Chemistry and materials laboratories need a bench pump that feeds two liquids steadily from two syringes at once, for microreactors, mixing and electrospinning. It is a dual-channel syringe pump with a touch screen, not for use on patients. Both plungers may move at the same speed, since users set the ratio of the flows by their choice of syringes.

The pump stands on crowded benches and is carried by one person. Users wear wet gloves, load syringes with one hand, spill solvent and wipe everything with 70% ethanol. A spill must not reach the electronics. Near high voltage, the body must be connected to the laboratory's earth lead.

| Need | Target or limit |
|---|---|
| Yearly volume | 400 |
| Parts and assembly | at most €450 |
| Bench space, syringes may overhang at one end | 220 mm wide, 280 mm deep |
| Mass without syringes | at most 4 kg |
| Syringes | ISO 7886-1 plastic, or glass; barrels 8 to 35 mm outside |
| Barrel flange to thumb disc, filled | up to 110 mm |
| Pressure, 20 ml syringe (19.1 mm bore) | 4.5 bar in one alone, 3 bar in two |
| Smallest volume step, 20 ml syringe | at most 0.15 µl |
| Top flow, 20 ml syringe | at least 25 ml/min each |
| Blocked line | stop and warn; never push with more than 250 N in all |
| Force to free a syringe from its holder | at most 20 N |
| Force to free the plunger drive for resetting by hand | at most 25 N |
| Supply | 12 V, 1 A adapter, 5.5 × 2.1 mm plug |
| Earth lead | 4 mm plug |

**Design reasoning**

**What the syringes ask of the drive**

A 19.1 mm bore has an area of 287 mm². One syringe at 4.5 bar therefore needs 129 N, and two at 3 bar need 172 N. I rate the drive at 147 N on one syringe and 196 N on two, which leaves 18 N and 12 N per syringe for piston friction. At 25 ml/min the plunger moves at 87 mm/min; I set the top speed at 107 mm/min. A step of 0.15 µl is 0.52 µm of travel.

At these ratings, with no line blocked, the hard case is one syringe alone. It pushes 43.5 mm to the side of the screw, so 147 N twists the pusher with 6.4 N m.

**One pusher, with the motor below**

Two separate drives would allow any flow ratio, but they double the motor, screw and guides. The brief accepts equal speeds, and the cost aim settles it: one motor, one screw, one pusher.

A motor in line with the screw is simplest. But an end plate of 12 mm, a pusher of 41, a travel of 110 and a syringe block of 30 already make 193 mm. A 56 mm motor with encoder brings that to 249 mm, over the 220 allowed. So the motor hangs under the deck and a belt drives the screw.

The screw could also go below, but then the pusher needs a slot over 110 mm long in the deck, open to spills. With the screw above, the belt needs only a 15 × 34 mm opening. The syringe block covers it, on a foam gasket squeezed from 1.5 to 1 mm.

**Steps and torque**

The motor makes 200 steps a turn, each cut into eight. Directly on a screw of 1.25 mm lead, one microstep is 0.78 µm, which is too coarse. Pulleys of 16 and 35 teeth bring it to 1.25 / 3500 = 0.357 µm, or 0.10 µl.

With friction of 0.15 on the 8 mm thread, 196 N takes about 147 N mm at the screw and 67 N mm at the motor. The motor gives about 150 N mm at top speed on 0.8 A.

**Keeping the thrust out of the sheet metal**

The half nut pulls the pusher towards the syringe block. The barrel flanges press on this same block, and the screw's fixed bearing sits in it. The thrust thus closes within the block. A fixed bearing in the end plate would send 196 N through the deck, 24.5 mm above it.

The bearing is a 6 × 22 × 7 mm ball bearing, good for about 340 N along its axis. A 3 mm aluminium cap holds its outer ring against the pull. The screw's far end floats in a small bearing in the end plate.

**Guiding a pusher that is pushed off centre**

Plain bushes as long as the 41 mm pusher would carry 2 × 147 × 43.5 / 41 = 312 N of side load. At a friction of 0.15 that wastes 47 N. I buy two size 9 ball guides instead, 100 mm apart, each with one long carriage. The pusher travels 111 mm between end plate and block.

**A nut that lets go**

To reset the pusher by hand, the nut must leave the screw. It is a brass plunger, 11.94 mm across, in an upright bore of the pusher, threaded only below the screw. A spring lifts it into mesh with 13 N; a button pushes it down 2.5 mm, against 19 N at the end.

An ordinary 60 degree thread would push such a nut out with some 70 N before friction. The thread is therefore a buttress with a square loaded flank: one degree of error gives 196 × tan 1° = 3.4 N, which the spring holds. The sloping back flank leads the nut into mesh.

Under full thrust friction grips the nut, and the button would take an estimated 80 N. For a power cut the screw's far end therefore has a 2.5 mm hex socket, reached through a 4 mm hole in the end plate. Two clockwise turns of a key back the pusher off 2.5 mm. Against 196 N this takes 147 × (0.15 − 0.055) / 0.205 = 68 N mm, besides the drag of the idle motor. The hole lies above the deck, so a splash into it stays outside the body.

**Holding barrels from 8 to 35 mm**

Each barrel lies in a 100 degree V under a sprung arm on an 8 mm post. The arm presses 29.5 mm to the side of the post, so a short guide would jam. The acetal bush is 48.5 mm long and jams only above a friction of 48.5 / (2 × 29.5) = 0.82. For thin barrels the arm sinks into a slot in the block.

The spring is long and soft, so the force to lift the clamp rises only from 13 N on a 20 ml barrel to 18 N at full lift. Parked, the post reaches 78 mm below the deck top. That sets the body's height: the cover lies 80.8 mm below the deck top.

**Materials and processes at 400 a year**

The body is 1.2 mm steel, laser cut, bent, welded and powder coated. It needs no mould and conducts to the earth socket. In return it wants one bend radius throughout.

End plate, pusher and syringe block are milled from aluminium 6061 and anodised. Together they weigh about 0.97 kg; in steel they would weigh 2.8 kg and take the pump to about 5.3 kg. Milling asks for round pocket corners and bores that are open to a tool.

Screw, posts and button are turned from stainless steel 303, and the bushes from acetal. The screw's hex socket is broached. Gaskets, overlay and label are cut from sheet.

**Bought parts and control**

Motor, guides, bearings, belt, pulleys, switch, jack and earth post are catalogue parts. The 4.3 inch display has a resistive panel, which works under wet gloves. The 400-line encoder gives one count for each microstep. When the rotor lags, the controller is to stop, warn and back off 2 mm. It is to limit the push to 220 N on two syringes and 165 N on one.

**Order of assembly**

1. Press the clinch nuts and standoffs in, weld the sides to the housing and coat it. Screw down the rails, the second one loosely, and slide on their carriages.
2. On the bench, put key pin, spring, half nut and button into the pusher. Fit bushes, gasket, screw, bearing, pulley, cap and clamps to the syringe block.
3. Pass the screw through the pusher with the button held, and add the end plate.
4. Ring the end plate's four screw holes in the deck with neutral-cure silicone. Lower the assembly onto the deck and screw the pusher to its carriages. Run along, it sets the rails parallel and centres the block and plate as they are tightened from below, while the silicone is wet.
5. Slip on the belt and hang the motor in it. The belt leans 30 degrees, so sliding the motor bracket along the deck tensions it.
6. Fit screen, rear parts and wiring, and close the cover with the board on it.
7. Run the screw in, grease it afresh and set the push limit against a force gauge.

**Check against the brief**

- Volume: 400 a year, about eight a week, suits processes without moulds or special dies.
- Cost: not costed. The single drive, bent body and catalogue parts serve it, but quotes must be set against the €450 before release.
- Bench space: met without the plugs behind it, 200 × 253.5 mm over the earth post. A clamp takes the width to about 219 mm as it swings past the side, and the rear one takes the depth to 262 mm when swung back. An earth plug that stands out more than 26 mm, or a power plug more than 39 mm, would pass the 280 mm, so short or angled ones must be specified.
- Mass: met. The pieces add up to about 3.4 kg of the 4 kg allowed, over the 2.9 kg that I had aimed at.
- Barrels: met, 6.5 to 42 mm. Those over 32 mm are pushed below their axis.
- Filled length: 111 mm from the flange's front face; a 2.5 mm flange leaves 108.5 mm behind it. If the buyer counts the 110 mm from there, the travel must grow. Larger syringes go in part filled.
- Pressure: to be tested, since piston friction varies. A limit set to 220 N at a screw friction of 0.12 falls to 220 × 0.175 / 0.205 = 188 N at 0.15, which leaves only 8 N per syringe for the pistons; the 165 N for one falls to 141 N and leaves 12 N. If they need more, a force sensor must be added at the screw's bearing.
- Volume step: 0.10 µl by calculation. Whether every single microstep moves the pusher against friction is to be tested.
- Top flow: 30.7 ml/min by calculation, to be tested under load.
- Blocked line: to be tested. The firmware is still to be written, and the limit drifts with the screw's friction, so the screw must stay greased. But grease also raises the push: if friction falls from 0.15 to 0.12, with 0.055 for the thread's slope, 220 N becomes 220 × 0.205 / 0.175 = 258 N. The limit is therefore set on each pump before it leaves, against a force gauge, with the screw run in and freshly greased.
- Freeing a syringe: 18 N at full lift by calculation, too near the 20 N to leave out the spring's tolerance, so it is to be measured. That is over half the pump's weight: 18 × 168 = 3.0 N m about the left feet, against 33 × 86 = 2.8 N m with the weight midway. Whether the feet stay down is to be worked out with the pusher drawn back, and tested. If not, a 10 mm taller boss on the spring seat must cut the lift from 25 to 15 mm, which still clears a 35 mm barrel. Turned aside, the arm stays put, so one hand can load; wet gloves are to be tried.
- Freeing the drive: met at 19 N once the drive has backed off. After a power cut under full thrust the button alone misses it, at an estimated 80 N. The user then unplugs the pump and backs the pusher off with the key first: 68 N mm is 1.4 N on a 50 mm arm, and the motor's drag adds to it. The line stays closed until then, since an opened line can spray solvent. The key and this instruction go in the box.
- Supply: the jack takes the plug. The windings need 2 × 0.8² × 2.5 = 3.2 W, the shaft about 1.3 W and the display 1.2 W; the total with electronic losses is to be measured against 12 W.
- Earth lead: the rear socket takes the 4 mm plug; its resistance to the body and the anodised parts is to be measured.
- Spills and ethanol: to be tested. The end plate has no gasket under it, and is too thin for foam round metal pads like the block's. Its screw holes are therefore ringed with neutral-cure silicone, which withstands ethanol. What seeps down the clamp posts is to leave by drains in the cover. Posts, rear switch and jack have no seals; they must get them if the test wets anything live.

Short carriages, under a 30 mm pusher, would be the tightest part. With 20 ml syringes I estimate for them a static safety of 1.7 for one alone at 165 N, and 1.3 if one of two blocks and takes the full 220 N. A 35 mm barrel is pushed higher up, which lowers the 1.3 to about 1.1. The long carriages are listed at 18.6 N m in pitch and yaw, against 7.35 for the short ones, which lifts the lowest figure to 1.1 × 18.6 / 7.35 = 2.8. Guides of another make must reach that rating. The pusher is 11 mm longer for them, which still leaves 111 mm of travel.

design.py (build123d, millimetres) builds the pieces and their assembly, and ends with product, the parts list, where each made piece names the folder of its shop programs. Its other words: bodies: what moves as one, the first standing still; joins: how the copies of a body hold; joints: a tree, each at 0 in the pose drawn; after: joints that move first; holds_by: the pair that keeps a setting, or hand, or load; loose: taken away before the rest moves; stops: copies that meet at the end of a range; couples: gears, screws, belts and cables; followers: pushed along until they touch; springs: their two ends; cables: drawn only; order: each copy with the way it comes from, and how far; show: about six seconds of the product at work; pushed: stays until it is moved on; yearly: how many are made in a year; spec: the ratings, loads, sizes and flows of such a product; turn: leaves its place by turning; aside: pushed off its place meanwhile; tolerances: datums, sizes and fits that matter, by piece. Part 1 of 2:

FILE: design.py
from math import copysign, cos, pi, radians, sin, sqrt, tan

from build123d import *


# Housing; the lead screw lies over y = 0
WIDTH, FRONT, BACK, DECK, LIP = 200, -152, 87, 88, 23
SHEET, BEND_R = 1.2, 1.2
SLOPE = 45
KNEE = FRONT + (DECK - LIP) / tan(radians(SLOPE))
FOOT_D, FOOT_H = 16, 6
BASE = FOOT_H + SHEET
FLANGE, NOTCH_W, NOTCH_H = 16, 4, 3  # mitred return flanges and their corner reliefs
FEET = [(x, y) for x in (-86, 86) for y in (FRONT + 25, BACK - 25)]
COVER_SCREWS = [(x, y) for x in (-91, 91) for y in (FRONT + 45, BACK - 45)]
CLINCH_D, STANDOFF_H, COVER_HOLE = 4.2, 6, 4
DRAINS, DRAIN_D = [(72, y) for y in (-65, 0, 65)], 5  # for what seeps down the posts
FOAM, FOAM_GAP = 1.5, 1  # closed-cell gaskets, and the room that squeezes them
FILM, OVERLAY, SCREEN, SCREEN_UP = 0.25, (182, 75), (96, 55), 3
PANEL, PANEL_CUT, PANEL_STANDOFF_H = (105.5, 67), (97, 56), 8  # 4.3 inch panel behind the fascia
DISPLAY_SCREWS = [(u, v) for u in (-60, 60) for v in (-28, 28)]
REAR_Z, SWITCH_X, JACK_X, EARTH_X = 44, -29, -58.5, -79
SWITCH_CUT, JACK_CUT, ROCK = (19.4, 13.1), 12.5, 12
LABEL, LABEL_X, LABEL_Z = (70, 15), -53.5, 23.5
BOARD, BOARD_T, BOARD_X, BOARD_Y = (80, 60), 1.6, -35, 0
BOARD_SCREWS = [(x, y) for x in (-35, 35) for y in (-25, 25)]
POWER_PLUG, MOTOR_PLUG, DISPLAY_PLUG, ENCODER_PLUG = (-24, 22), (19, 22), (-22, -22), (19, -22)

# Threads: pitch (M6 is fine), tap drill, clearance hole
PITCH = {3: 0.5, 4: 0.7, 5: 0.8, 6: 0.75}
CORE = {3: 2.5, 4: 3.3, 5: 4.2}
CLEAR = {3: 3.4, 4: 4.5, 6: 6.6, 8: 9}

# On the deck; heights count from its top
SPAN, HEIGHT, AXIS_Z, EDGE = 165, 40, 24.5, 0.5
PLATE_X, PLATE_T, PLATE_R = -91, 12, 15
PLATE_HOLES, PLATE_HOLE_D = [(y, 21) for y in (-62.5, -24, 24, 62.5)], 8.5
PLATE_SCREWS, MOUNT_DEPTH = [(1, y) for y in (-58, -22, 22, 58)], 10
ACCESS, ACCESS_D = [(PLATE_X + x, y) for x, y in PLATE_SCREWS], 8.5  # the driver's way through both side flanges
BLOCK_X, BLOCK_T = 82, 30
FACE_X = BLOCK_X - BLOCK_T / 2
BLOCK_SCREWS, BRACKET_SCREWS = [(8, -58), (8, 58), (-8, -45)], [(-8, 13), (-8, 45)]
PADS, PAD_D = BLOCK_SCREWS + BRACKET_SCREWS, 9  # the block stands on these, through its gasket
VEE_Y, VEE_Z, VEE_ANGLE, VEE_R = 43.5, 19, 100, 4.5
SLOT_W, SLOT_Z = 14, 25
POCKET_X, POCKET_W, POCKET_R = 5.5, 15, 5.5  # the belt slips in between pulley and wall
POCKETS = [(6, 46, AXIS_Z), (0, 34, 37.5)]  # middle, length and height, for belt and pulley
RAIL_X, RAIL_Y, RAIL_L, RAIL_W, RAIL_H, RAIL_SEAT = -9, 50, 150, 9, 6.5, 3  # size 9 miniature guide
RAIL_HOLES = [20 * i for i in range(-3, 4)]
RAIL_SCREWS = [(RAIL_X + x, y) for y in (-RAIL_Y, RAIL_Y) for x in RAIL_HOLES]
CARRIAGE_H, CARRIAGE_THREAD, CARRIAGE_HOLES = 10, 3, [(x, y) for x in (-8, 8) for y in (-7.5, 7.5)]
PUSHER_X, PUSHER_T, PUSHER_W, PUSHER_Z, CHANNEL_W = -10, 41, 132, 2, 21
PUSHER_SCREWS = [(x, side + y) for side in (-RAIL_Y, RAIL_Y) for x, y in CARRIAGE_HOLES]
PUSHER_SEAT, COUNTERBORE_D = 15.5, 6  # the screws end 0.5 short of the carriages' hole depth
DIP_Y, DIP_Z, DIP_R = 23.5, 34, 6

# Release
NUT_D, NUT_FLOOR, RELEASE = 12, 4, 2.5
NUT_Z, NUT_PLAY, KEYHOLE_D = NUT_FLOOR + RELEASE, 0.06, 9
NUT_BORE, NUT_FLOAT, FLANK_GAP = 7, 0.2, 0.1  # its thread has play all round, and is lifted by as much
WELL_D, WELL_H = 8.5, 11  # seat of the nut spring
KEY_D, KEY_L, KEY_TIP, KEY_Z = 3, 10, 4.4, 9  # a pin in a slot keeps the nut square to the screw
KEYWAY_W, KEYWAY_H = KEY_D + NUT_PLAY, KEY_Z - NUT_FLOOR + 0.5
BUTTON_D, BUTTON_H, BUTTON_EDGE = 11.5, 3, 0.8
SPIGOT_D, SPIGOT_H, BOND_GAP = 6, 2.5, 0.06
NUT_SPRING = {"wire": 0.8, "outer": 8, "active_coils": 5, "free_length": 19.5, "fitted_length": WELL_H + RELEASE}

# Drive: 200 steps x 8 x 35 / 16 / 1.25 mm = 2800 microsteps a millimetre
SCREW_D, LEAD, JOURNAL_D = 8, 1.25, 5
THREAD_H, THREAD_ROOT, BACK_FLANK = 0.75, 0.5, 30  # buttress: its square flank can't push the half nut away
LAND_L, RUN_OUT_L, RUN_OUT_D = 2.5, 3, 6.3  # the thread ends short of a full shoulder
FIXED_D, FIXED_RING, FIXED_BORE, FIXED_W = 22, 12, 6, 7  # bearing 636: C0 1370 N, so 340 N along its axis
END_D, END_RING, END_W, END_RELIEF = 11, 6.9, 5, (9, 6)  # bearing 685, in which the screw's end floats
END_SEAT = END_D + 0.02  # room for retaining compound
HEX, HEX_L, HEX_PILOT, HEX_WAY = 2.5, 3, (2.6, 4.5), 4  # a key through the end plate backs the pusher off without power
ABUTMENT_D, LEAD_IN, FLOAT_GAP = 16, 0.3, 1
CAP, CAP_T, CAP_PLAY, CAP_SINK, CAP_GAP = (44, 26), 3, 0.6, 0.5, 0.2  # the cap bears on the outer ring only
CAP_SCREWS, CAP_THREAD, COUNTERSINK_D = [(-15, 0), (15, 0)], 5.8, 6.8
RECESS_DEPTH, SEAT_DEPTH = CAP_SINK + CAP_T + CAP_GAP, CAP_SINK + CAP_T + FIXED_W
SHOULDER_X = FACE_X + CAP_SINK + CAP_T
THREAD_L = SHOULDER_X - (PLATE_X + PLATE_T / 2) - FLOAT_GAP
BELT_PITCH, BELT_W, BELT_L, TEETH, MOTOR_TEETH = 2, 6, 180, 35, 16  # 2GT
PULLEY_D, MOTOR_PULLEY_D = (n * BELT_PITCH / pi - 0.51 for n in (TEETH, MOTOR_TEETH))
JOURNAL_L, UNDERCUT_W, STUD_END, PULLEY_W, FLAT_R, FLAT_L = 5, 1.5, 10.2, 8, 2, 5  # the screw's drive end
TIP_L, FLAT_Z = STUD_END + PULLEY_W, STUD_END + PULLEY_W / 2
BELT_X, BELT_CUT, BELT_CUT_Y = SHOULDER_X + FLAT_Z, (POCKET_W, 34), 12
FREE_BELT = BELT_L - (TEETH + MOTOR_TEETH) * BELT_PITCH / 2
CENTRES = (FREE_BELT + sqrt(FREE_BELT**2 - 2 * (PULLEY_D - MOTOR_PULLEY_D) ** 2)) / 4
BELT_LEAN, SLACK, TAKE_UP = 30, 9, 3  # the belt leans, so the bracket tensions it by sliding along the deck
MOTOR_Y, MOTOR_Z = CENTRES * sin(radians(BELT_LEAN)), AXIS_Z - CENTRES * cos(radians(BELT_LEAN))
MOTOR_X, MOTOR_W, MOTOR_L, MOTOR_THREAD, ENCODER_D, ENCODER_L = 62, 42, 40, 4.5, 30, 16
MOTOR_SCREWS = [(a, b) for a in (-15.5, 15.5) for b in (-15.5, 15.5)]  # NEMA 17
BRACKET_T, BRACKET_W, BRACKET_L, BRACKET_H, PILOT_CUT, WASHER_T = 2, 58, 18, 52, 22.4, 0.8
BRACKET_SLOTS = [(BLOCK_X + x - MOTOR_X, y - MOTOR_Y + (SLACK - TAKE_UP) / 2) for x, y in BRACKET_SCREWS]

# Syringes and clamps
BARREL_D, BORE_D, BARREL_L, PLUNGER_L = 22.5, 19.1, 86, 104  # 20 ml
LUER_D, LUER_L, LUER_OFF = 3.96, 10, 7.5  # luer male, ISO 80369-7
BARREL_Z = VEE_Z + BARREL_D / 2 / sin(radians(VEE_ANGLE / 2))
ARM_Z, ARM_L, ARM_W, ARM_H, ARM_R = BARREL_Z + BARREL_D / 2, 46, 13, 15, 3
POST_Y, POST_D, POST_PLAY, POST_CUT, NECK_D, STUD_L = 73, 8, 0.05, 14.8, 6.6, 7
RELIEF_W, RELIEF_D = 2, 3.8
ARM_TAIL = SPAN / 2 - POST_Y
KNOB_D, KNOB_H, KNOB_WAIST, KNOB_RIM, KNOB_THREAD = 12.5, 15, 8, 2.5, 8.5
LIFT, DROP = 25, ARM_Z - SLOT_Z  # the clamp takes barrels of 6.5 to 42 across; those over 30 ml go in part filled
BUSH_D, BUSH_BORE, BUSH_PRESS, BUSH_L, BUSH_TAIL = 11, 8.15, 0.06, 23.5, 22
COLLAR_D, COLLAR_H, SEAT_FLOOR, SEAT_BOSS = 14, 3, 2, 3  # the spring stands between the bush's collar and a seat
COLLAR_Z = FOAM_GAP - COLLAR_H
SEAT_Z = COLLAR_Z - BUSH_TAIL - LIFT - SEAT_BOSS - SEAT_FLOOR
E_CLIP_D, E_CLIP_T, POST_END = 6, 0.7, 3  # DIN 6799 groove
POST_L = ARM_Z - SEAT_Z + E_CLIP_T + POST_END
CLAMP_SPRING = {"wire": 0.9, "outer": 13.5, "active_coils": 17, "free_length": 114, "fitted_length": BUSH_TAIL + LIFT + SEAT_BOSS}

UP = (Align.CENTER, Align.CENTER, Align.MIN)
DOWN = (Align.CENTER, Align.CENTER, Align.MAX)
CUT = Mode.SUBTRACT
ALONG, AGAINST, OVER = (0, 90, 0), (0, -90, 0), (180, 0, 0)  # own z to the right, to the left, downward
FASCIA = Location((0, (FRONT + KNEE) / 2, (LIP + DECK) / 2), (SLOPE, 0, 0))
REAR = Location((0, BACK, REAR_Z), (-90, 0, 0))
CORNERS = [(FRONT, BASE), (FRONT, LIP), (KNEE, DECK), (BACK, DECK), (BACK, BASE)]


def turned(*points):
    """A solid of revolution about z from (radius, z) corners."""
    with BuildPart() as solid:
        with BuildSketch(Plane.XZ):
            Polygon(*points, align=None)
        revolve()
    return solid.part


def ring(outer, bore, length):
    return turned((bore / 2, 0), (outer / 2, 0), (outer / 2, length), (bore / 2, length))


def drill_depth(d, thread):
    return thread + 3 * PITCH[d]


def tapped(d, thread):
    """The room of a blind tapped hole, from z = 0 upward."""
    end = drill_depth(d, thread)
    return turned((0, 0), (d / 2, 0), (d / 2, thread), (CORE[d] / 2, thread), (CORE[d] / 2, end), (0, end))


def mirrored(half):
    return half + [(-a, b) for a, b in reversed(half)]


def housing_section(inset=0):
    with BuildSketch() as section:
        Polygon(*reversed(CORNERS), align=None)
        fillet(section.vertices(), BEND_R + SHEET)
        if inset:
            offset(amount=-inset)
    return section.sketch


def flange_plan(wall):
    """A mitred return flange: (along the wall, inward from its outer face)."""
    end, mitre = wall / 2 - NOTCH_W, FLANGE - NOTCH_H
    return mirrored([(end, 0), (end, NOTCH_H), (end - mitre, FLANGE)])


def deck_holes():
    """(x, y, diameter) of each round hole in the deck."""
    return ([(x, y, CLINCH_D) for x, y in RAIL_SCREWS]
            + [(PLATE_X + x, y, CLEAR[4]) for x, y in PLATE_SCREWS]
            + [(BLOCK_X + x, y, CLEAR[4]) for x, y in PADS]
            + [(BLOCK_X, y, POST_CUT) for y in (-POST_Y, POST_Y)])


def make_housing():
    with BuildPart() as housing:
        with BuildSketch(Plane.YZ):
            add(housing_section())
            add(housing_section(SHEET), mode=CUT)
        extrude(amount=WIDTH / 2, both=True)
        with BuildSketch(Plane.XY.offset(BASE)):  # open underside
            with Locations((0, (FRONT + BACK) / 2)):
                Rectangle(WIDTH, BACK - FRONT)
            Polygon(*[(a, FRONT + b) for a, b in flange_plan(WIDTH)], align=None, mode=CUT)
            Polygon(*[(-a, BACK - b) for a, b in flange_plan(WIDTH)], align=None, mode=CUT)
        extrude(amount=NOTCH_H, mode=CUT)
        with BuildSketch(Plane.XY.offset(DECK)):
            for x, y, d in deck_holes():
                with Locations((x, y)):
                    Circle(d / 2)
            with Locations((BLOCK_X + POCKET_X, BELT_CUT_Y)):
                RectangleRounded(*BELT_CUT, 2)
        extrude(amount=-SHEET, mode=CUT)
        with BuildSketch(Plane(FASCIA)):
            with Locations((0, SCREEN_UP)):
                Rectangle(*PANEL_CUT)
            with Locations(DISPLAY_SCREWS):
                Circle(CLINCH_D / 2)
        extrude(amount=-SHEET, mode=CUT)
        with BuildSketch(Plane(REAR)):
            with Locations((SWITCH_X, 0)):
                Rectangle(*SWITCH_CUT)
            for x, d in (JACK_X, JACK_CUT), (EARTH_X, CLEAR[6]):
                with Locations((x, 0)):
                    Circle(d / 2)
        extrude(amount=-SHEET, mode=CUT)
    return housing.part


def side_outline():
    with BuildSketch() as outline:
        add(housing_section(SHEET))
        split(bisect_by=Plane.XZ.offset(-BASE - NOTCH_H), keep=Keep.BOTTOM)
    return outline.sketch


def make_left_side():
    with BuildPart() as side:
        with BuildSketch(Plane.YZ):
            add(side_outline())
        extrude(amount=SHEET)
        with BuildPart():  # return flange
            with BuildSketch(Plane.XZ.offset(-BACK)) as section:
                with Locations((0, BASE)):
                    Polygon((0, 0), (FLANGE, 0), (FLANGE, SHEET), (SHEET, SHEET), (SHEET, NOTCH_H), (0, NOTCH_H), align=None)
                fillet(section.vertices().sort_by_distance((SHEET, BASE + SHEET, 0))[0], BEND_R)
                fillet(section.vertices().sort_by_distance((0, BASE, 0))[0], BEND_R + SHEET)
            extrude(amount=BACK - FRONT)
            with BuildSketch(Plane.XY.offset(BASE)):
                Polygon(*[(b, (FRONT + BACK) / 2 - a) for a, b in flange_plan(BACK - FRONT)], align=None)
            extrude(amount=NOTCH_H, mode=Mode.INTERSECT)
            with Locations([(x + WIDTH / 2, y, BASE) for x, y in COVER_SCREWS if x < 0]):
                Hole(CLINCH_D / 2)
            with Locations([(x + WIDTH / 2, y, BASE) for x, y in ACCESS]):
                Hole(ACCESS_D / 2)
    return side.part


def make_right_side():
    return make_left_side().mirror(Plane.YZ)


def cover_outline():
    with BuildSketch() as outline:
        with Locations((0, (FRONT + BACK) / 2)):
            RectangleRounded(WIDTH - 2 * NOTCH_W, BACK - FRONT - 2 * NOTCH_W, 3)
        with Locations(COVER_SCREWS):
            Circle(COVER_HOLE / 2, mode=CUT)  # wide, for the play of a welded housing
        with Locations([(BOARD_X + x, BOARD_Y + y) for x, y in BOARD_SCREWS]):
            Circle(CLINCH_D / 2, mode=CUT)
        with Locations(DRAINS):
            Circle(DRAIN_D / 2, mode=CUT)
    return outline.sketch


def overlay_outline():
    with BuildSketch() as outline:
        Rectangle(*OVERLAY)
        with Locations((0, SCREEN_UP)):
            Rectangle(*SCREEN, mode=CUT)
    return outline.sketch


def screen_gasket_outline():
    with BuildSketch() as outline:
        Rectangle(*PANEL)
        with Locations((0, SCREEN_UP)):
            Rectangle(*PANEL_CUT, mode=CUT)
    return outline.sketch


def deck_gasket_outline():
    with BuildSketch() as outline:
        Rectangle(BLOCK_T, SPAN)
        with Locations((POCKET_X, BELT_CUT_Y)):
            RectangleRounded(*BELT_CUT, 2, mode=CUT)
        with Locations((0, -POST_Y), (0, POST_Y)):
            Circle(COLLAR_D / 2, mode=CUT)
        with Locations(PADS):
            Circle(PAD_D / 2, mode=CUT)
    return outline.sketch


def cap_outline():
    with BuildSketch() as outline:
        SlotOverall(*CAP)
        Circle(ABUTMENT_D / 2, mode=CUT)
    return outline.sketch


def board_outline():
    with BuildSketch() as outline:
        RectangleRounded(*BOARD, 2)
        with Locations(BOARD_SCREWS):
            Circle(1.6, mode=CUT)
    return outline.sketch


def flat(outline, thickness):
    with BuildPart() as piece:
        extrude(outline, thickness)
    return piece.part


def slab(outline, thickness):
    """An outline that stands across the deck, chamfered round both faces."""
    with BuildPart() as piece:
        extrude(Plane.YZ * outline, thickness / 2, both=True)
        chamfer(piece.faces().filter_by(Axis.X).edges(), EDGE)
    return piece.part


def make_bottom_cover():
    return flat(cover_outline(), SHEET)


def make_overlay():
    return flat(overlay_outline(), FILM)


def make_screen_gasket():
    return flat(screen_gasket_outline(), FOAM)


def make_deck_gasket():
    return flat(deck_gasket_outline(), FOAM)


def make_rear_label():
    return flat(Rectangle(*LABEL), FILM)


def make_control_board():
    return flat(board_outline(), BOARD_T)


def make_motor_bracket():
    t = BRACKET_T
    with BuildPart() as bracket:
        with BuildSketch(Plane.XZ) as section:
            Polygon((0, 0), (0, -BRACKET_H), (t, -BRACKET_H), (t, -t), (BRACKET_L, -t), (BRACKET_L, 0), align=None)
            fillet(section.vertices().sort_by_distance((t, -t, 0))[0], t)
            fillet(section.vertices().sort_by_distance((0, 0, 0))[0], 2 * t)
        extrude(amount=BRACKET_W / 2, both=True)
        with BuildSketch(Plane.YZ):  # NEMA 17 face
            with Locations((0, MOTOR_Z + SHEET)):
                Circle(PILOT_CUT / 2)
                with Locations(MOTOR_SCREWS):
                    Circle(CLEAR[3] / 2)
        extrude(amount=t, mode=CUT)
        with BuildSketch():
            with Locations(BRACKET_SLOTS):
                SlotCenterToCenter(SLACK + TAKE_UP, CLEAR[4], rotation=90)
        extrude(amount=-t, mode=CUT)
    return bracket.part


def plate_outline():
    with BuildSketch() as outline:
        Rectangle(SPAN, HEIGHT, align=(Align.CENTER, Align.MIN))
        fillet(outline.vertices().group_by(Axis.Y)[-1], PLATE_R)
        with Locations(PLATE_HOLES):
            Circle(PLATE_HOLE_D / 2, mode=CUT)
    return outline.sketch


def seat(d, depth):
    """The room of a bored seat with its lead-in, from z = 0 upward."""
    return turned((0, 0), (d / 2 + LEAD_IN, 0), (d / 2, LEAD_IN), (d / 2, depth), (0, depth))


def make_end_plate():
    with BuildPart() as plate:
        add(slab(plate_outline(), PLATE_T))
        with Locations(Location((PLATE_T / 2, 0, AXIS_Z), AGAINST)):
            add(seat(END_SEAT, END_W), mode=CUT)  # for bearing 685
            Cylinder(END_RELIEF[0] / 2, END_RELIEF[1], align=UP, mode=CUT)
            Hole(HEX_WAY / 2)  # the key's way to the screw
        with Locations(PLATE_SCREWS):
            add(tapped(4, MOUNT_DEPTH), mode=CUT)
    return plate.part


def block_outline():
    mouth = (HEIGHT - VEE_Z) * tan(radians(VEE_ANGLE / 2))
    with BuildSketch() as outline:
        half = [(SPAN / 2, 0), (SPAN / 2, HEIGHT), (VEE_Y + mouth, HEIGHT), (VEE_Y, VEE_Z), (VEE_Y - mouth, HEIGHT)]
        Polygon(*mirrored(half), align=None)
        fillet(outline.vertices().group_by(Axis.Y)[1], VEE_R)
    return outline.sketch


def make_syringe_block():  # two vees for ISO 7886-1 and glass barrels
    with BuildPart() as block:
        add(slab(block_outline(), BLOCK_T))
        with BuildSketch():  # room for the gasket
            Rectangle(BLOCK_T, SPAN)
            with Locations(PADS):
                Circle(PAD_D / 2, mode=CUT)
        extrude(amount=FOAM_GAP, mode=CUT)
        with Locations((0, -POST_Y, SLOT_Z), (0, POST_Y, SLOT_Z)):
            Box(SLOT_W, 2 * (POST_Y - VEE_Y), HEIGHT, align=UP, mode=CUT)
            Hole(BUSH_D / 2)
        for y, length, height in POCKETS:
            with BuildSketch():
                with Locations((POCKET_X, y)):
                    RectangleRounded(POCKET_W, length, POCKET_R)
            extrude(amount=height, mode=CUT)
        with BuildSketch(Plane.YZ.offset(-BLOCK_T / 2)):  # recess for the bearing cap
            with Locations((0, AXIS_Z)):
                SlotOverall(*(size + CAP_PLAY for size in CAP))
        extrude(amount=RECESS_DEPTH, mode=CUT)
        with Locations(Plane.YZ.offset(RECESS_DEPTH - BLOCK_T / 2)), Locations((0, AXIS_Z)):
            add(seat(FIXED_D, SEAT_DEPTH - RECESS_DEPTH), mode=CUT)  # for bearing 636
            Cylinder(ABUTMENT_D / 2, BLOCK_T / 2, align=UP, mode=CUT)
            with Locations(CAP_SCREWS):
                add(tapped(3, CAP_THREAD), mode=CUT)
        with Locations(PADS):
            add(tapped(4, MOUNT_DEPTH), mode=CUT)
    return block.part


def make_bearing_cap():
    with BuildPart() as cap:
        extrude(cap_outline(), CAP_T)
        with Locations([(x, y, CAP_T) for x, y in CAP_SCREWS]):
            CounterSinkHole(CLEAR[3] / 2, COUNTERSINK_D / 2, counter_sink_angle=90)
    return cap.part


def pusher_outline():
    with BuildSketch() as outline:
        half = [(PUSHER_W / 2, PUSHER_Z), (PUSHER_W / 2, HEIGHT), (DIP_Y + HEIGHT - DIP_Z, HEIGHT), (DIP_Y, DIP_Z)]
        Polygon(*mirrored(half), align=None)
        fillet(outline.vertices().filter_by_position(Axis.X, -RAIL_Y, RAIL_Y), DIP_R)
    return outline.sketch


def make_pusher():
    with BuildPart() as pusher:
        add(slab(pusher_outline(), PUSHER_T))
        with Locations(Location((0, 0, AXIS_Z), ALONG)):
            Hole(CLEAR[SCREW_D] / 2)
        with Locations((0, -RAIL_Y, CARRIAGE_H), (0, RAIL_Y, CARRIAGE_H)):
            Box(PUSHER_T, CHANNEL_W, CARRIAGE_H, align=DOWN, mode=CUT)
        with Locations([(x, y, HEIGHT) for x, y in PUSHER_SCREWS]):
            CounterBoreHole(CLEAR[3] / 2, COUNTERBORE_D / 2, HEIGHT - PUSHER_SEAT)
        with Locations((0, 0, NUT_FLOOR)):
            Cylinder(NUT_D / 2, HEIGHT, align=UP, mode=CUT)
            Hole(CLEAR[3] / 2)  # drain
        with Locations(Location((0, 0, KEY_Z), AGAINST)):
            Cylinder(KEY_D / 2, PUSHER_T, align=UP, mode=CUT)
    return pusher.part


def thread_groove(root, mouth):
    """One turn of the buttress groove between two radii, with its square flank at z = 0."""
    floor = copysign(THREAD_ROOT, mouth - root)
    with BuildPart() as groove:
        with BuildLine():
            Helix(LEAD, LEAD, root)
        with BuildSketch(Plane.XZ):
            Polygon((root, 0), (mouth, 0), (mouth, floor + (mouth - root) * tan(radians(BACK_FLANK))), (root, floor), align=None)
        sweep(is_frenet=True)
    return groove.part


def make_half_nut():  # threaded under the screw only
    length, axis = DIP_Z - NUT_Z, AXIS_Z - NUT_Z
    flank = (SHOULDER_X - PUSHER_X) % LEAD + FLANK_GAP
    with BuildPart() as nut:
        Cylinder((NUT_D - NUT_PLAY) / 2, length, align=UP)
        chamfer(nut.edges().sort_by(Axis.Z)[0], 0.3)
        Cylinder(WELL_D / 2, WELL_H, align=UP, mode=CUT)
        with BuildSketch(Plane.YZ):
            SlotCenterToCenter(2 * KEYWAY_H, KEYWAY_W, rotation=90)
        extrude(amount=-NUT_D, mode=CUT)
        with BuildSketch(Plane.YZ):
            for z, d in (axis + NUT_FLOAT, NUT_BORE), (axis + RELEASE, KEYHOLE_D):
                with Locations((0, z)):
                    Circle(d / 2)
        extrude(amount=NUT_D, both=True, mode=CUT)
        with Locations([Location((flank + LEAD * i, 0, axis + NUT_FLOAT), ALONG) for i in range(-7, 6)]):
            add(thread_groove(SCREW_D / 2 + NUT_FLOAT, NUT_BORE / 2 - 0.05), mode=CUT)
        with Locations((0, 0, axis + RELEASE)):
            Cylinder(SPIGOT_D / 2, length, align=UP, mode=CUT)
    return nut.part


def make_release_button():
    r, pin = BUTTON_D / 2, (SPIGOT_D - BOND_GAP) / 2
    return turned((0, -SPIGOT_H), (pin - 0.3, -SPIGOT_H), (pin, 0.3 - SPIGOT_H), (pin, 0), (r, 0),
                  (r, BUTTON_H - BUTTON_EDGE), (r - BUTTON_EDGE, BUTTON_H), (0, BUTTON_H))


def make_lead_screw():  # z = 0 at the fixed bearing
    r, j, b, neck = SCREW_D / 2, JOURNAL_D / 2, FIXED_BORE / 2, RUN_OUT_D / 2
    end, run_out, stud = -THREAD_L - FLOAT_GAP - END_W, -LAND_L - RUN_OUT_L, JOURNAL_L + UNDERCUT_W
    with BuildPart() as screw:
        add(turned((0, end), (j - 0.5, end), (j, end + 0.5), (j, -THREAD_L), (r - 0.7, -THREAD_L), (r, 0.7 - THREAD_L),
                   (r, run_out), (neck, run_out), (neck, -LAND_L), (r, -LAND_L), (r, 0), (b, 0), (b, JOURNAL_L), (j, JOURNAL_L),
                   (j, stud), (b, stud), (b, STUD_END - 0.5), (j, STUD_END), (j, TIP_L - 0.5), (j - 0.5, TIP_L), (0, TIP_L)))
        with Locations((FLAT_R + j, 0, FLAT_Z)):
            Box(JOURNAL_D, JOURNAL_D, FLAT_L, mode=CUT)
        with BuildSketch(Plane.XY.offset(end)):  # broached socket
            RegularPolygon(HEX / 2, 6, major_radius=False)
        extrude(amount=HEX_L, mode=CUT)
        with Locations((0, 0, end)):
            Cylinder(HEX_PILOT[0] / 2, HEX_PILOT[1], align=UP, mode=CUT)
        with Locations([(0, 0, -LEAD * i) for i in range(round(THREAD_L / LEAD) + 2) if -LEAD * i < run_out]):
            add(thread_groove(r - THREAD_H, r + 0.05), mode=CUT)
    return screw.part


def arm_outline():
    with BuildSketch() as outline:
        with Locations((0, ARM_L / 2 - ARM_TAIL)):
            Rectangle(ARM_W, ARM_L)
        fillet(outline.vertices().group_by(Axis.Y)[-1], ARM_R)
    return outline.sketch


def make_clamp_arm():
    with BuildPart() as arm:
        extrude(arm_outline(), ARM_H)
        chamfer(arm.faces().filter_by(Axis.Z).edges(), EDGE)
        Hole(NECK_D / 2)
    return arm.part


def make_clamp_knob():
    r = KNOB_D / 2
    with BuildPart() as knob:
        with BuildSketch(Plane.XZ):
            with BuildLine():
                Polyline((r, KNOB_H - KNOB_RIM), (r, KNOB_H - 0.5), (r - 0.5, KNOB_H), (0, KNOB_H),
                         (0, 0), (r - 0.5, 0), (r, 0.5), (r, KNOB_RIM))
                ThreePointArc((r, KNOB_RIM), (KNOB_WAIST / 2, KNOB_H / 2), (r, KNOB_H - KNOB_RIM))
            make_face()
        revolve()
        add(tapped(5, KNOB_THREAD), mode=CUT)
    return knob.part


def make_clamp_post():  # z = 0 under the arm
    r, neck, top, groove = (POST_D - POST_PLAY) / 2, (NECK_D - 0.1) / 2, ARM_H + STUD_L, POST_END - POST_L
    return turned((0, -POST_L), (r - 0.5, -POST_L), (r, 0.5 - POST_L), (r, groove), (E_CLIP_D / 2, groove),
                  (E_CLIP_D / 2, groove + E_CLIP_T + 0.05), (r, groove + E_CLIP_T + 0.05), (r, 0), (neck, 0),
                  (neck, ARM_H - RELIEF_W), (RELIEF_D / 2, ARM_H - RELIEF_W), (RELIEF_D / 2, ARM_H), (2.5, ARM_H),
                  (2.5, top - 0.5), (2, top), (0, top))


def make_clamp_bush():  # z = 0 on its collar; it guides the post over 48
    r, fit, bore, end = BUSH_D / 2, (BUSH_D + BUSH_PRESS) / 2, BUSH_BORE / 2, -COLLAR_H - BUSH_TAIL
    return turned((bore, end), (r - 1, end), (r, end + 4), (r, -COLLAR_H), (COLLAR_D / 2, -COLLAR_H), (COLLAR_D / 2, 0),
                  (fit, 0), (fit, BUSH_L - 1), (fit - LEAD_IN, BUSH_L), (bore, BUSH_L))


def make_spring_seat():  # its boss ends the clamp's lift, on the bush
    top = SEAT_FLOOR + SEAT_BOSS
    return turned((BUSH_BORE / 2, 0), (COLLAR_D / 2, 0), (COLLAR_D / 2, SEAT_FLOOR), (BUSH_D / 2, SEAT_FLOOR),
                  (BUSH_D / 2, top), (BUSH_BORE / 2, top))


def coil(spring):
    return ring(spring["outer"], spring["outer"] - 2 * spring["wire"], spring["fitted_length"])


def make_clamp_spring():  # 9 N parked, 17.5 N at full lift: more would raise the pump off its feet
    return coil(CLAMP_SPRING)


def make_nut_spring():  # 13 N in mesh, 19 N released
    return coil(NUT_SPRING)


# Bought parts
def socket_screw(d, length, head, key, sunk=0):
    """head: its (radius, z) corners above the bearing face; key: across the socket's flats."""
    top = head[-1][1] if head else 0
    with BuildPart() as screw:
        add(turned((0, -length), (d / 2, -length), (d / 2, -sunk), *head, (0, top)))
        with BuildSketch(Plane.XY.offset(top)):
            RegularPolygon(key / 2, 6, major_radius=False)
        extrude(amount=-0.6 * key, mode=CUT)
    return screw.part


def hex_nut(d, flats, height):
    with BuildSketch() as outline:
        RegularPolygon(flats / 2, 6, major_radius=False)
        Circle(d / 2, mode=CUT)
    return flat(outline.sketch, height)


def open_ring(outer, bore, gap, thickness):
    with BuildSketch() as outline:
        Circle(outer / 2)
        Circle(bore / 2, mode=CUT)
        Rectangle(outer, gap, align=(Align.MIN, Align.CENTER), mode=CUT)
    return flat(outline.sketch, thickness)


def make_rail():
    with BuildPart() as rail:
        with BuildSketch(Plane.YZ):
            Rectangle(RAIL_W, RAIL_H, align=(Align.CENTER, Align.MIN))
            with Locations((-RAIL_W / 2, RAIL_H - 1.8), (RAIL_W / 2, RAIL_H - 1.8)):
                Circle(0.8, mode=CUT)  # ball tracks
        extrude(amount=RAIL_L / 2, both=True)
        with Locations([(x, 0, RAIL_H) for x in RAIL_HOLES]):
            CounterBoreHole(1.75, COUNTERBORE_D / 2, RAIL_H - RAIL_SEAT)
    return rail.part


def make_carriage():
    with BuildPart() as carriage:
        with BuildSketch(Plane.YZ):
            with Locations((0, CARRIAGE_H)):
                Rectangle(20, 8, align=(Align.CENTER, Align.MAX))
            Rectangle(RAIL_W + 0.06, 2 * RAIL_H + 0.06, mode=CUT)
            with Locations((-RAIL_W / 2, RAIL_H - 1.8), (RAIL_W / 2, RAIL_H - 1.8)):
                Circle(0.77)  # rows of balls
        extrude(amount=20, both=True)
        with Locations([(x, y, CARRIAGE_H) for x, y in CARRIAGE_HOLES]):
            Hole(1.5, CARRIAGE_THREAD)
        with Locations((0, -7.5, 5), (0, 7.5, 5)):
            Cylinder(1.3, 40.6, rotation=ALONG)  # screw heads of the end seals
    return carriage.part


def make_motor():
    with BuildPart() as motor:
        Box(MOTOR_W, MOTOR_W, MOTOR_L, align=DOWN)
        chamfer(motor.edges().filter_by(Axis.Z), 4)
        Cylinder(11, 2, align=UP)
        with Locations((0, 0, -MOTOR_L)):
            Cylinder(ENCODER_D / 2, ENCODER_L, align=DOWN)
        Hole(JOURNAL_D / 2 + 0.03, 20)
        with Locations(MOTOR_SCREWS):
            Hole(1.5, MOTOR_THREAD)
    return motor.part


def make_motor_shaft():
    with BuildPart() as shaft:
        with Locations((0, 0, -20)):
            Cylinder(JOURNAL_D / 2, 44, align=UP)
        with Locations((FLAT_R + JOURNAL_D / 2, 0, 8)):
            Box(JOURNAL_D, JOURNAL_D, 16, align=UP, mode=CUT)
    return shaft.part


def make_motor_pulley():  # z = 0 is the middle of the belt
    r = MOTOR_PULLEY_D / 2
    with BuildPart() as pulley:
        add(turned((2.5, -10), (6.5, -10), (6.5, -3.5), (r, -3.5), (r, 3.5), (6.5, 3.5), (6.5, 4.5), (2.5, 4.5)))
        with Locations(Location((0, 0, -7), (0, 90, 0))):
            Cylinder(1.5, 7, align=UP, mode=CUT)
    return pulley.part


def make_screw_pulley():  # z = 0 is the middle of the belt
    with BuildPart() as pulley:
        Cylinder(PULLEY_D / 2, PULLEY_W)
        Hole(JOURNAL_D / 2)
        Cylinder(1.5, PULLEY_D, rotation=ALONG, align=UP, mode=CUT)
    return pulley.part


def make_belt():  # its corded back
    lean = (PULLEY_D - MOTOR_PULLEY_D) / 2 / CENTRES
    with BuildPart() as belt:
        with BuildSketch():
            for back, mode in (0.65, Mode.ADD), (0, CUT):
                wheels = [(0, PULLEY_D / 2 + back), (CENTRES, MOTOR_PULLEY_D / 2 + back)]
                span = [(x + r * lean, -r * sqrt(1 - lean**2)) for x, r in wheels]
                Polygon(*span, *[(x, -y) for x, y in reversed(span)], align=None, mode=mode)
                for x, r in wheels:
                    with Locations((x, 0)):
                        Circle(r, mode=mode)
        extrude(amount=BELT_W / 2, both=True)
    return belt.part


def make_display():
    with BuildPart() as display:
        with Locations((0, 0, -PANEL_STANDOFF_H)):
            Box(*PANEL, PANEL_STANDOFF_H - SHEET - FOAM_GAP, align=UP)
            Box(128, 72, BOARD_T, align=DOWN)
            with Locations((-45, 0, -BOARD_T)):
                Box(6, 12.5, 6, align=DOWN)  # socket for supply and serial line
        with Locations(DISPLAY_SCREWS):
            Hole(CLEAR[3] / 2)
    return display.part


def make_switch():
    w, h = SWITCH_CUT[0] / 2 - 0.2, SWITCH_CUT[1] - 0.4
    with BuildPart() as switch:
        Box(21, 15, 2, align=UP)
        chamfer(switch.edges().group_by(Axis.Z)[-1], 0.6)
        with BuildSketch(Plane.XZ):  # body with two catches
            Polygon(*mirrored([(w, -11), (w, -6), (w + 0.9, -SHEET), (w, -SHEET), (w, 0)]), align=None)
        extrude(amount=h / 2, both=True)
        with Locations((0, 0, -5)):
            Box(15.4, 10.1, 7, align=UP, mode=CUT)
        with Locations((-3.5, 0, -11), (3.5, 0, -11)):
            Box(0.8, 4.8, 6, align=DOWN)
        Cylinder(1.05, 12, rotation=(90, 0, 0), mode=CUT)
    return switch.part


def make_rocker():
    with BuildPart() as rocker:
        with BuildSketch(Plane.XZ):
            with BuildLine():
                Polyline((-6.7, 3.6), (-7.2, 0), (-6.7, -2), (6.7, -2), (7.2, 0), (6.7, 3.6))
                ThreePointArc((6.7, 3.6), (0, 2.8), (-6.7, 3.6))
            make_face()
        extrude(amount=5, both=True)
        Cylinder(1, 11.9, rotation=(90, 0, 0))
    return rocker.part


def make_power_jack():  # takes a 5.5 x 2.1 plug
    with BuildPart() as jack:
        add(turned((0, -12), (6, -12), (6, 0), (6.75, 0), (6.75, 1.5), (6.25, 2), (2.9, 2), (2.9, -8), (1, -8), (1, 0.5), (0, 0.5)))
        with Locations((-3, 0, -12), (3, 0, -12)):
            Box(0.5, 2.5, 5, align=DOWN)
    return jack.part


def make_earth_post():  # takes a 4 mm plug
    with BuildPart() as post:
        add(turned((0, -10), (3, -10), (3, 0), (6.5, 0), (6.5, 5), (7, 5), (7, 12.5), (6, 14.5), (3.5, 14.5),
                   (3.5, 13), (2, 13), (2, -6), (0, -6)))
        with Locations((0, 0, 5)), PolarLocations(7.6, 12):
            Cylinder(1, 10, align=UP, mode=CUT)
    return post.part


def make_foot():
    with BuildPart() as foot:
        with BuildSketch(Plane.XZ):
            with BuildLine():
                Polyline((FOOT_D / 2, 0), (0, 0), (0, -FOOT_H))
                TangentArc((0, -FOOT_H), (FOOT_D / 2, 0), tangent=(1, 0))
            make_face()
        revolve()
    return foot.part


def make_syringe_barrel():
    with BuildPart() as barrel:
        Cylinder(BARREL_D / 2, BARREL_L, align=UP)
        fillet(barrel.edges().sort_by(Axis.Z)[-1], 1.5)
        with BuildSketch():
            SlotOverall(40, 25, rotation=90)
        extrude(amount=-2.5)
        Hole(BORE_D / 2, BARREL_L - 2)
        with Locations((LUER_OFF, 0, BARREL_L)):
            Cone((LUER_D + 0.06 * LUER_L) / 2, LUER_D / 2, LUER_L, align=UP)
            Hole(1, LUER_L)
        with BuildSketch(Plane.XZ.rotated((0, 0, 160))):  # a tick for each millilitre
            with Locations([(BARREL_D / 2, BARREL_L - 2 - ml * 4000 / pi / BORE_D**2) for ml in range(1, 21)]):
                Rectangle(0.2, 0.4)
        revolve(revolution_arc=40, mode=CUT)
    return barrel.part


def make_syringe_plunger():
    r = BORE_D / 2 - 0.02
    with BuildPart() as plunger:
        Cylinder(12, 2, align=UP)
        with BuildSketch(Plane.XZ.rotated((0, 0, 45)), Plane.XZ.rotated((0, 0, -45))):
            Polygon(*mirrored([(5.5, 2), (5.5, 17), (r - 0.2, 20), (r - 0.2, PLUNGER_L - 6)]), align=None)
        extrude(amount=0.6, both=True)
        with Locations((0, 0, PLUNGER_L)):
            Cylinder(r, 6, align=DOWN)
    return plunger.part


def on_deck(x, y, z=0, turn=(0, 0, 0)):
    return Location((x, y, DECK + z), turn)

FLOATING_X = PLATE_X + PLATE_T / 2 - END_W
BOARD_Z = FOOT_H + STANDOFF_H
SIDES = (-1, 1)

if __name__ == "__main__":
    cap_screw = socket_screw(3, 8, [(2.75, 0), (2.75, 3)], 2.5)
    small_screw = socket_screw(3, 6, [(2.85, 0), (2.85, 0.3), (2.3, 1.1), (1.3, 1.65)], 2)
    large_screw = socket_screw(4, 10, [(3.8, 0), (3.8, 0.4), (3, 1.5), (1.7, 2.2)], 2.5)
    sunk_screw = socket_screw(3, 8, [(3.36, 0)], 2, sunk=1.86)
    set_screw = socket_screw(3, 4, [], 1.5)
    clinch_nut = turned((1.5, -0.9), (CLINCH_D / 2, -0.9), (CLINCH_D / 2, 0), (3.15, 0), (3.15, 1.5), (1.5, 1.5))
    standoff, washer, e_clip = ring(CLINCH_D, 3, STANDOFF_H), ring(9, 4.3, WASHER_T), open_ring(12, E_CLIP_D, 5.3, E_CLIP_T)
    rail, carriage, foot = make_rail(), make_carriage(), make_foot()
    post, arm, knob = make_clamp_post(), make_clamp_arm(), make_clamp_knob()
    bush, spring, spring_seat = make_clamp_bush(), make_clamp_spring(), make_spring_seat()
    barrel, plunger = make_syringe_barrel(), make_syringe_plunger()
    assembly = Compound(children=[
        Location() * make_housing(),  # Housing-1
        Location((-WIDTH / 2, 0, 0)) * make_left_side(),  # Left side-1
        Location((WIDTH / 2, 0, 0)) * make_right_side(),  # Right side-1
        Location((0, 0, FOOT_H)) * make_bottom_cover(),  # Bottom cover-1
        *[Location((x, y, FOOT_H)) * foot for x, y in FEET],  # Foot
        *[Location((x, y, FOOT_H), OVER) * small_screw for x, y in COVER_SCREWS],  # Cover screw
        *[Location((x, y, BASE + SHEET)) * clinch_nut for x, y in COVER_SCREWS],  # Cover nut
        FASCIA * make_overlay(),  # Overlay-1
        FASCIA * Location((0, 0, -SHEET - FOAM)) * make_screen_gasket(),  # Screen gasket-1
        FASCIA * make_display(),  # Display-1
        *[FASCIA * Location((u, v, 0), OVER) * ring(CLINCH_D, 3, PANEL_STANDOFF_H) for u, v in DISPLAY_SCREWS],  # Panel standoff
        *[FASCIA * Location((u, v, -PANEL_STANDOFF_H - BOARD_T), OVER) * small_screw for u, v in DISPLAY_SCREWS],  # Panel screw
        Location((BOARD_X, BOARD_Y, BOARD_Z)) * make_control_board(),  # Control board-1
        *[Location((BOARD_X + x, BOARD_Y + y, FOOT_H)) * standoff for x, y in BOARD_SCREWS],  # Board standoff
        *[Location((BOARD_X + x, BOARD_Y + y, BOARD_Z + BOARD_T)) * small_screw for x, y in BOARD_SCREWS],  # Board screw
        REAR * Location((SWITCH_X, 0, 0)) * make_switch(),  # Power switch-1
        REAR * Location((SWITCH_X, 0, 0), (0, ROCK, 0)) * make_rocker(),  # Rocker-1
        REAR * Location((JACK_X, 0, 0)) * make_power_jack(),  # Power jack-1
        REAR * Location((JACK_X, 0, -SHEET), OVER) * hex_nut(12, 14, 2.5),  # Jack nut-1
        REAR * Location((EARTH_X, 0, 0)) * make_earth_post(),  # Earth post-1
        REAR * Location((EARTH_X, 0, -SHEET), OVER) * ring(11, 6.4, 0.7),  # Earth washer-1
        REAR * Location((EARTH_X, 0, -SHEET - 0.7), OVER) * hex_nut(6, 10, 5.2),  # Earth nut-1
        Location((LABEL_X, BACK, LABEL_Z), (-90, 0, 0)) * make_rear_label(),  # Rear label-1
        on_deck(PLATE_X, 0) * make_end_plate(),  # End plate-1
        *[on_deck(PLATE_X + x, y, -SHEET, OVER) * large_screw for x, y in PLATE_SCREWS],  # Plate screw
        on_deck(BLOCK_X, 0) * make_syringe_block(),  # Syringe block-1
        on_deck(BLOCK_X, 0) * make_deck_gasket(),  # Deck gasket-1
        *[on_deck(BLOCK_X + x, y, -SHEET, OVER) * large_screw for x, y in BLOCK_SCREWS],  # Block screw
        *[on_deck(RAIL_X, s * RAIL_Y) * rail for s in SIDES],  # Rail
        *[on_deck(x, y, RAIL_SEAT) * cap_screw for x, y in RAIL_SCREWS],  # Rail screw
        *[on_deck(x, y, -SHEET, OVER) * clinch_nut for x, y in RAIL_SCREWS],  # Rail nut
        *[on_deck(PUSHER_X, s * RAIL_Y) * carriage for s in SIDES],  # Carriage
        on_deck(PUSHER_X, 0) * make_pusher(),  # Pusher-1
        *[on_deck(PUSHER_X + x, y, PUSHER_SEAT) * cap_screw for x, y in PUSHER_SCREWS],  # Pusher screw
        on_deck(PUSHER_X, 0, NUT_FLOOR) * make_nut_spring(),  # Nut spring-1
        on_deck(PUSHER_X, 0, NUT_Z) * make_half_nut(),  # Half nut-1
        on_deck(PUSHER_X - KEY_TIP, 0, KEY_Z, AGAINST) * flat(Circle(KEY_D / 2), KEY_L),  # Key pin-1
        on_deck(PUSHER_X, 0, DIP_Z) * make_release_button(),  # Release button-1
        on_deck(SHOULDER_X, 0, AXIS_Z, ALONG) * make_lead_screw(),  # Lead screw-1
        on_deck(SHOULDER_X, 0, AXIS_Z, ALONG) * ring(FIXED_D, FIXED_RING + 0.1, FIXED_W),  # Fixed bearing outer-1
        on_deck(SHOULDER_X, 0, AXIS_Z, ALONG) * ring(FIXED_RING, FIXED_BORE, FIXED_W),  # Fixed bearing inner-1
        on_deck(SHOULDER_X, 0, AXIS_Z, (0, -90, 90)) * make_bearing_cap(),  # Bearing cap-1
        *[on_deck(SHOULDER_X - CAP_T, y, AXIS_Z + z, AGAINST) * sunk_screw for y, z in CAP_SCREWS],  # Cap screw
        on_deck(FLOATING_X, 0, AXIS_Z, ALONG) * ring(END_D, END_RING + 0.1, END_W),  # End bearing outer-1
        on_deck(FLOATING_X, 0, AXIS_Z, ALONG) * ring(END_RING, JOURNAL_D, END_W),  # End bearing inner-1
        on_deck(SHOULDER_X + FIXED_W, 0, AXIS_Z, ALONG) * hex_nut(FIXED_BORE, 10, 3),  # End nut-1
        on_deck(BELT_X, 0, AXIS_Z, ALONG) * make_screw_pulley(),  # Screw pulley-1
        on_deck(BELT_X, 0, AXIS_Z - FLAT_R - 4, OVER) * set_screw,  # Set screw-1
        on_deck(BELT_X, 0, AXIS_Z, (0, 90, BELT_LEAN)) * make_belt(),  # Timing belt-1
        on_deck(MOTOR_X, MOTOR_Y, -SHEET) * make_motor_bracket(),  # Motor bracket-1
        *[on_deck(BLOCK_X + x, y, -SHEET - BRACKET_T, OVER) * washer for x, y in BRACKET_SCREWS],  # Bracket washer
        *[on_deck(BLOCK_X + x, y, -SHEET - BRACKET_T - WASHER_T, OVER) * large_screw for x, y in BRACKET_SCREWS],  # Bracket screw
        on_deck(MOTOR_X, MOTOR_Y, MOTOR_Z, ALONG) * make_motor(),  # Motor-1
        on_deck(MOTOR_X, MOTOR_Y, MOTOR_Z, ALONG) * make_motor_shaft(),  # Motor shaft-1
        *[on_deck(MOTOR_X + BRACKET_T, MOTOR_Y + y, MOTOR_Z + z, ALONG) * small_screw for y, z in MOTOR_SCREWS],  # Motor screw
        on_deck(BELT_X, MOTOR_Y, MOTOR_Z, ALONG) * make_motor_pulley(),  # Motor pulley-1
        on_deck(BELT_X - 7, MOTOR_Y, MOTOR_Z - FLAT_R - 4, OVER) * set_screw,  # Set screw-2
        *[on_deck(BLOCK_X, s * POST_Y, FOAM_GAP) * bush for s in SIDES],  # Clamp bush
        *[on_deck(BLOCK_X, s * POST_Y, ARM_Z) * post for s in SIDES],  # Clamp post
        *[on_deck(BLOCK_X, s * POST_Y, ARM_Z, (0, 0, 90 + s * 90)) * arm for s in SIDES],  # Clamp arm
        *[on_deck(BLOCK_X, s * POST_Y, ARM_Z + ARM_H) * knob for s in SIDES],  # Clamp knob
        *[on_deck(BLOCK_X, s * POST_Y, SEAT_Z + SEAT_FLOOR) * spring for s in SIDES],  # Clamp spring
        *[on_deck(BLOCK_X, s * POST_Y, SEAT_Z) * spring_seat for s in SIDES],  # Spring seat
        *[on_deck(BLOCK_X, s * POST_Y, SEAT_Z - E_CLIP_T) * e_clip for s in SIDES],  # E-clip
        *[on_deck(FACE_X, s * VEE_Y, BARREL_Z, ALONG) * barrel for s in SIDES],  # Syringe barrel
        *[on_deck(PUSHER_X + PUSHER_T / 2, s * VEE_Y, BARREL_Z, ALONG) * plunger for s in SIDES],  # Syringe plunger
    ])


def copies(name, count):
    return [f"{name}-{i + 1}" for i in range(count)]


def clamp(n):
    return [f"{name}-{n}" for name in ("Clamp post", "Clamp arm", "Clamp knob", "Spring seat", "E-clip")]


def made(folder, material, finish, **more):
    return {"folder": folder, "material": material, "finish": finish, **more}


def bought(name, material, finish, grams, **more):
    return {"bought": name, "material": material, "finish": finish, "grams": grams, **more}


def thread(male, d, start, end, pitch=None):
    return {"male": male, "d": d, "pitch": pitch or PITCH[d], "from": start, "to": end}


def put(names, way, travel):
    return {"put": [names] if isinstance(names, str) else names, "from": way, "travel": travel}


def cable(d, colour, *points):
    return {"d": d, "finish": f"{colour} plastic", "through": [["frame", at, way] for at, way in points]}


def to_board(plug, way, shift=0):
    """A loop of slack that lets the cover down, then the plug."""
    x, y = BOARD_X + plug[0] + shift, BOARD_Y + plug[1]
    return [([x, y, DECK - 12], way), ([x + 18 * way[0], y + 18 * way[1], DECK - 30], BELOW), ([x, y, BOARD_Z + BOARD_T + 1], BELOW)]


RIGHT, LEFT, BEHIND, AHEAD, ABOVE, BELOW = [1, 0, 0], [-1, 0, 0], [0, 1, 0], [0, -1, 0], [0, 0, 1], [0, 0, -1]
OUTWARD, INWARD = list(Plane(FASCIA).z_dir), list(-Plane(FASCIA).z_dir)
STEEL, ALUMINIUM, STAINLESS, ACETAL = "steel DC01", "aluminium 6061-T6", "stainless steel 303", "acetal (POM)"
YELLOW, BLACK = "#fbbf24 paint", "#171a26 anodised"
GUIDE = "miniature linear ball guide MGN9H, rail 150"
STEPPER = "stepper motor NEMA 17, 42 x 40, 1.8 deg, 1.3 A, 2.5 ohm, 5 mH, 0.4 N m, with 400-line encoder"
BEARING = "ball bearing 636-2RS, 6 x 22 x 7"
SWITCH = "rocker switch 21 x 15, 6 A, 4 N"
JACK = "DC panel jack 5.5 x 2.1, M12 x 1, with nut"
SYRINGE = "syringe 20 ml, eccentric luer slip"
RETREAT = PLATE_X + PLATE_T / 2 - (PUSHER_X - PUSHER_T / 2)
ADVANCE = FACE_X - (PUSHER_X + PUSHER_T / 2)
DOSE, FULL_STROKE = ADVANCE + BARREL_L - 2 - PLUNGER_L, BARREL_L - 8
MOTOR_DEG = 360 / LEAD * TEETH / MOTOR_TEETH  # for each millimetre of feed
THRUST, SIDE_THRUST = 196, 147  # on both syringes; on one
# The encoder gives a count for each microstep. When the rotor lags (empty syringe, blocked line, a finger, either stop), the
# controller stops counting volume, warns, and backs the pusher off, which takes the thrust off the half nut and frees the button.
BACK_OFF = 2
LUG_Y = BACK - 17
KNOB_GRIP = [BLOCK_X, -POST_Y, DECK + ARM_Z + ARM_H + KNOB_H / 2]
CHANNELS = [(1, "front", -1), (2, "rear", 1)]

product = {
    "name": "Two-syringe laboratory pump with touch screen",
    "yearly": 400,
    "pieces": {
        "Housing": made("housing", STEEL, YELLOW),
        "Left side": made("left_side", STEEL, YELLOW),
        "Right side": made("right_side", STEEL, YELLOW),
        "Bottom cover": made("bottom_cover", STEEL, YELLOW),
        "Motor bracket": made("motor_bracket", STEEL, "zinc steel"),
        "Overlay": made("overlay", "PET", "#3f4a6b plastic"),
        "Rear label": made("rear_label", "PET", "white plastic"),
        "Screen gasket": made("screen_gasket", "foam", "black rubber"),  # closed-cell EPDM
        "Deck gasket": made("deck_gasket", "foam", "black rubber"),
        "End plate": made("end_plate", ALUMINIUM, BLACK),
        "Syringe block": made("syringe_block", ALUMINIUM, BLACK),
        "Bearing cap": made("bearing_cap", ALUMINIUM, BLACK),
        "Pusher": made("pusher", ALUMINIUM, BLACK),
        "Clamp arm": made("clamp_arm", ALUMINIUM, BLACK),
        "Clamp knob": made("clamp_knob", ALUMINIUM, BLACK, threads=[thread(False, 5, [0, 0, 0], [0, 0, KNOB_THREAD])]),
        "Clamp post": made("clamp_post", STAINLESS, "stainless steel", threads=[thread(True, 5, [0, 0, ARM_H], [0, 0, ARM_H + STUD_L])]),
        "Clamp bush": made("clamp_bush", ACETAL, "black plastic"),
        "Spring seat": made("spring_seat", ACETAL, "black plastic"),
        "Clamp spring": made("clamp_spring", "spring steel", "zinc steel"),
        "Nut spring": made("nut_spring", "spring steel", "zinc steel"),
        "Half nut": made("half_nut", "brass C360", "brass"),
        "Release button": made("release_button", STAINLESS, "stainless steel"),
        "Lead screw": made("lead_screw", STAINLESS, "stainless steel",
                           threads=[thread(True, FIXED_BORE, [0, 0, JOURNAL_L + UNDERCUT_W], [0, 0, STUD_END])]),
        "Control board": made("control_board", "FR4", "green plastic"),
        "Rail": bought(GUIDE, "stainless steel 440C", "stainless steel", 57),
        "Carriage": bought(GUIDE, "stainless steel 440C", "#a8232d plastic", 26,
                           threads=[thread(False, 3, [x, y, CARRIAGE_H], [x, y, CARRIAGE_H - CARRIAGE_THREAD]) for x, y in CARRIAGE_HOLES]),
        "Motor": bought(STEPPER, "steel", "blackened steel", 290,
                        threads=[thread(False, 3, [a, b, 0], [a, b, -MOTOR_THREAD]) for a, b in MOTOR_SCREWS]),
        "Motor shaft": bought(STEPPER, "steel", "steel", 7),
        "Motor pulley": bought("timing pulley 2GT, 16 teeth, bore 5, flanged", "aluminium", "aluminium", 4,
                               threads=[thread(False, 3, [6.5, 0, -7], [2.5, 0, -7])]),
        "Screw pulley": bought("timing pulley 2GT, 35 teeth, bore 5, without flanges", "aluminium", "aluminium", 7,
                               threads=[thread(False, 3, [PULLEY_D / 2, 0, 0], [JOURNAL_D / 2, 0, 0])]),
        "Timing belt": bought(f"timing belt {BELT_L}-2GT-{BELT_W}", "rubber CR", "black rubber", 2),
        "Display": bought("4.3 inch serial TFT display with resistive touch panel, 5 V 1.2 W", "glass", "#d8d8dc plastic", 95),  # glass on a board
        "Power switch": bought(SWITCH, "PA6", "black plastic", 4),
        "Rocker": bought(SWITCH, "PA6", "black plastic", 1),
        "Power jack": bought(JACK, "PA6", "black plastic", 4, threads=[thread(True, 12, [0, 0, 0], [0, 0, -12], 1)]),
        "Jack nut": bought(JACK, "brass", "nickel", 1, threads=[thread(False, 12, [0, 0, 0], [0, 0, 2.5], 1)]),
        "Earth post": bought("earth binding post with 4 mm socket, M6 stud", "brass", "black plastic", 8,
                             threads=[thread(True, 6, [0, 0, 0], [0, 0, -10], 1)]),
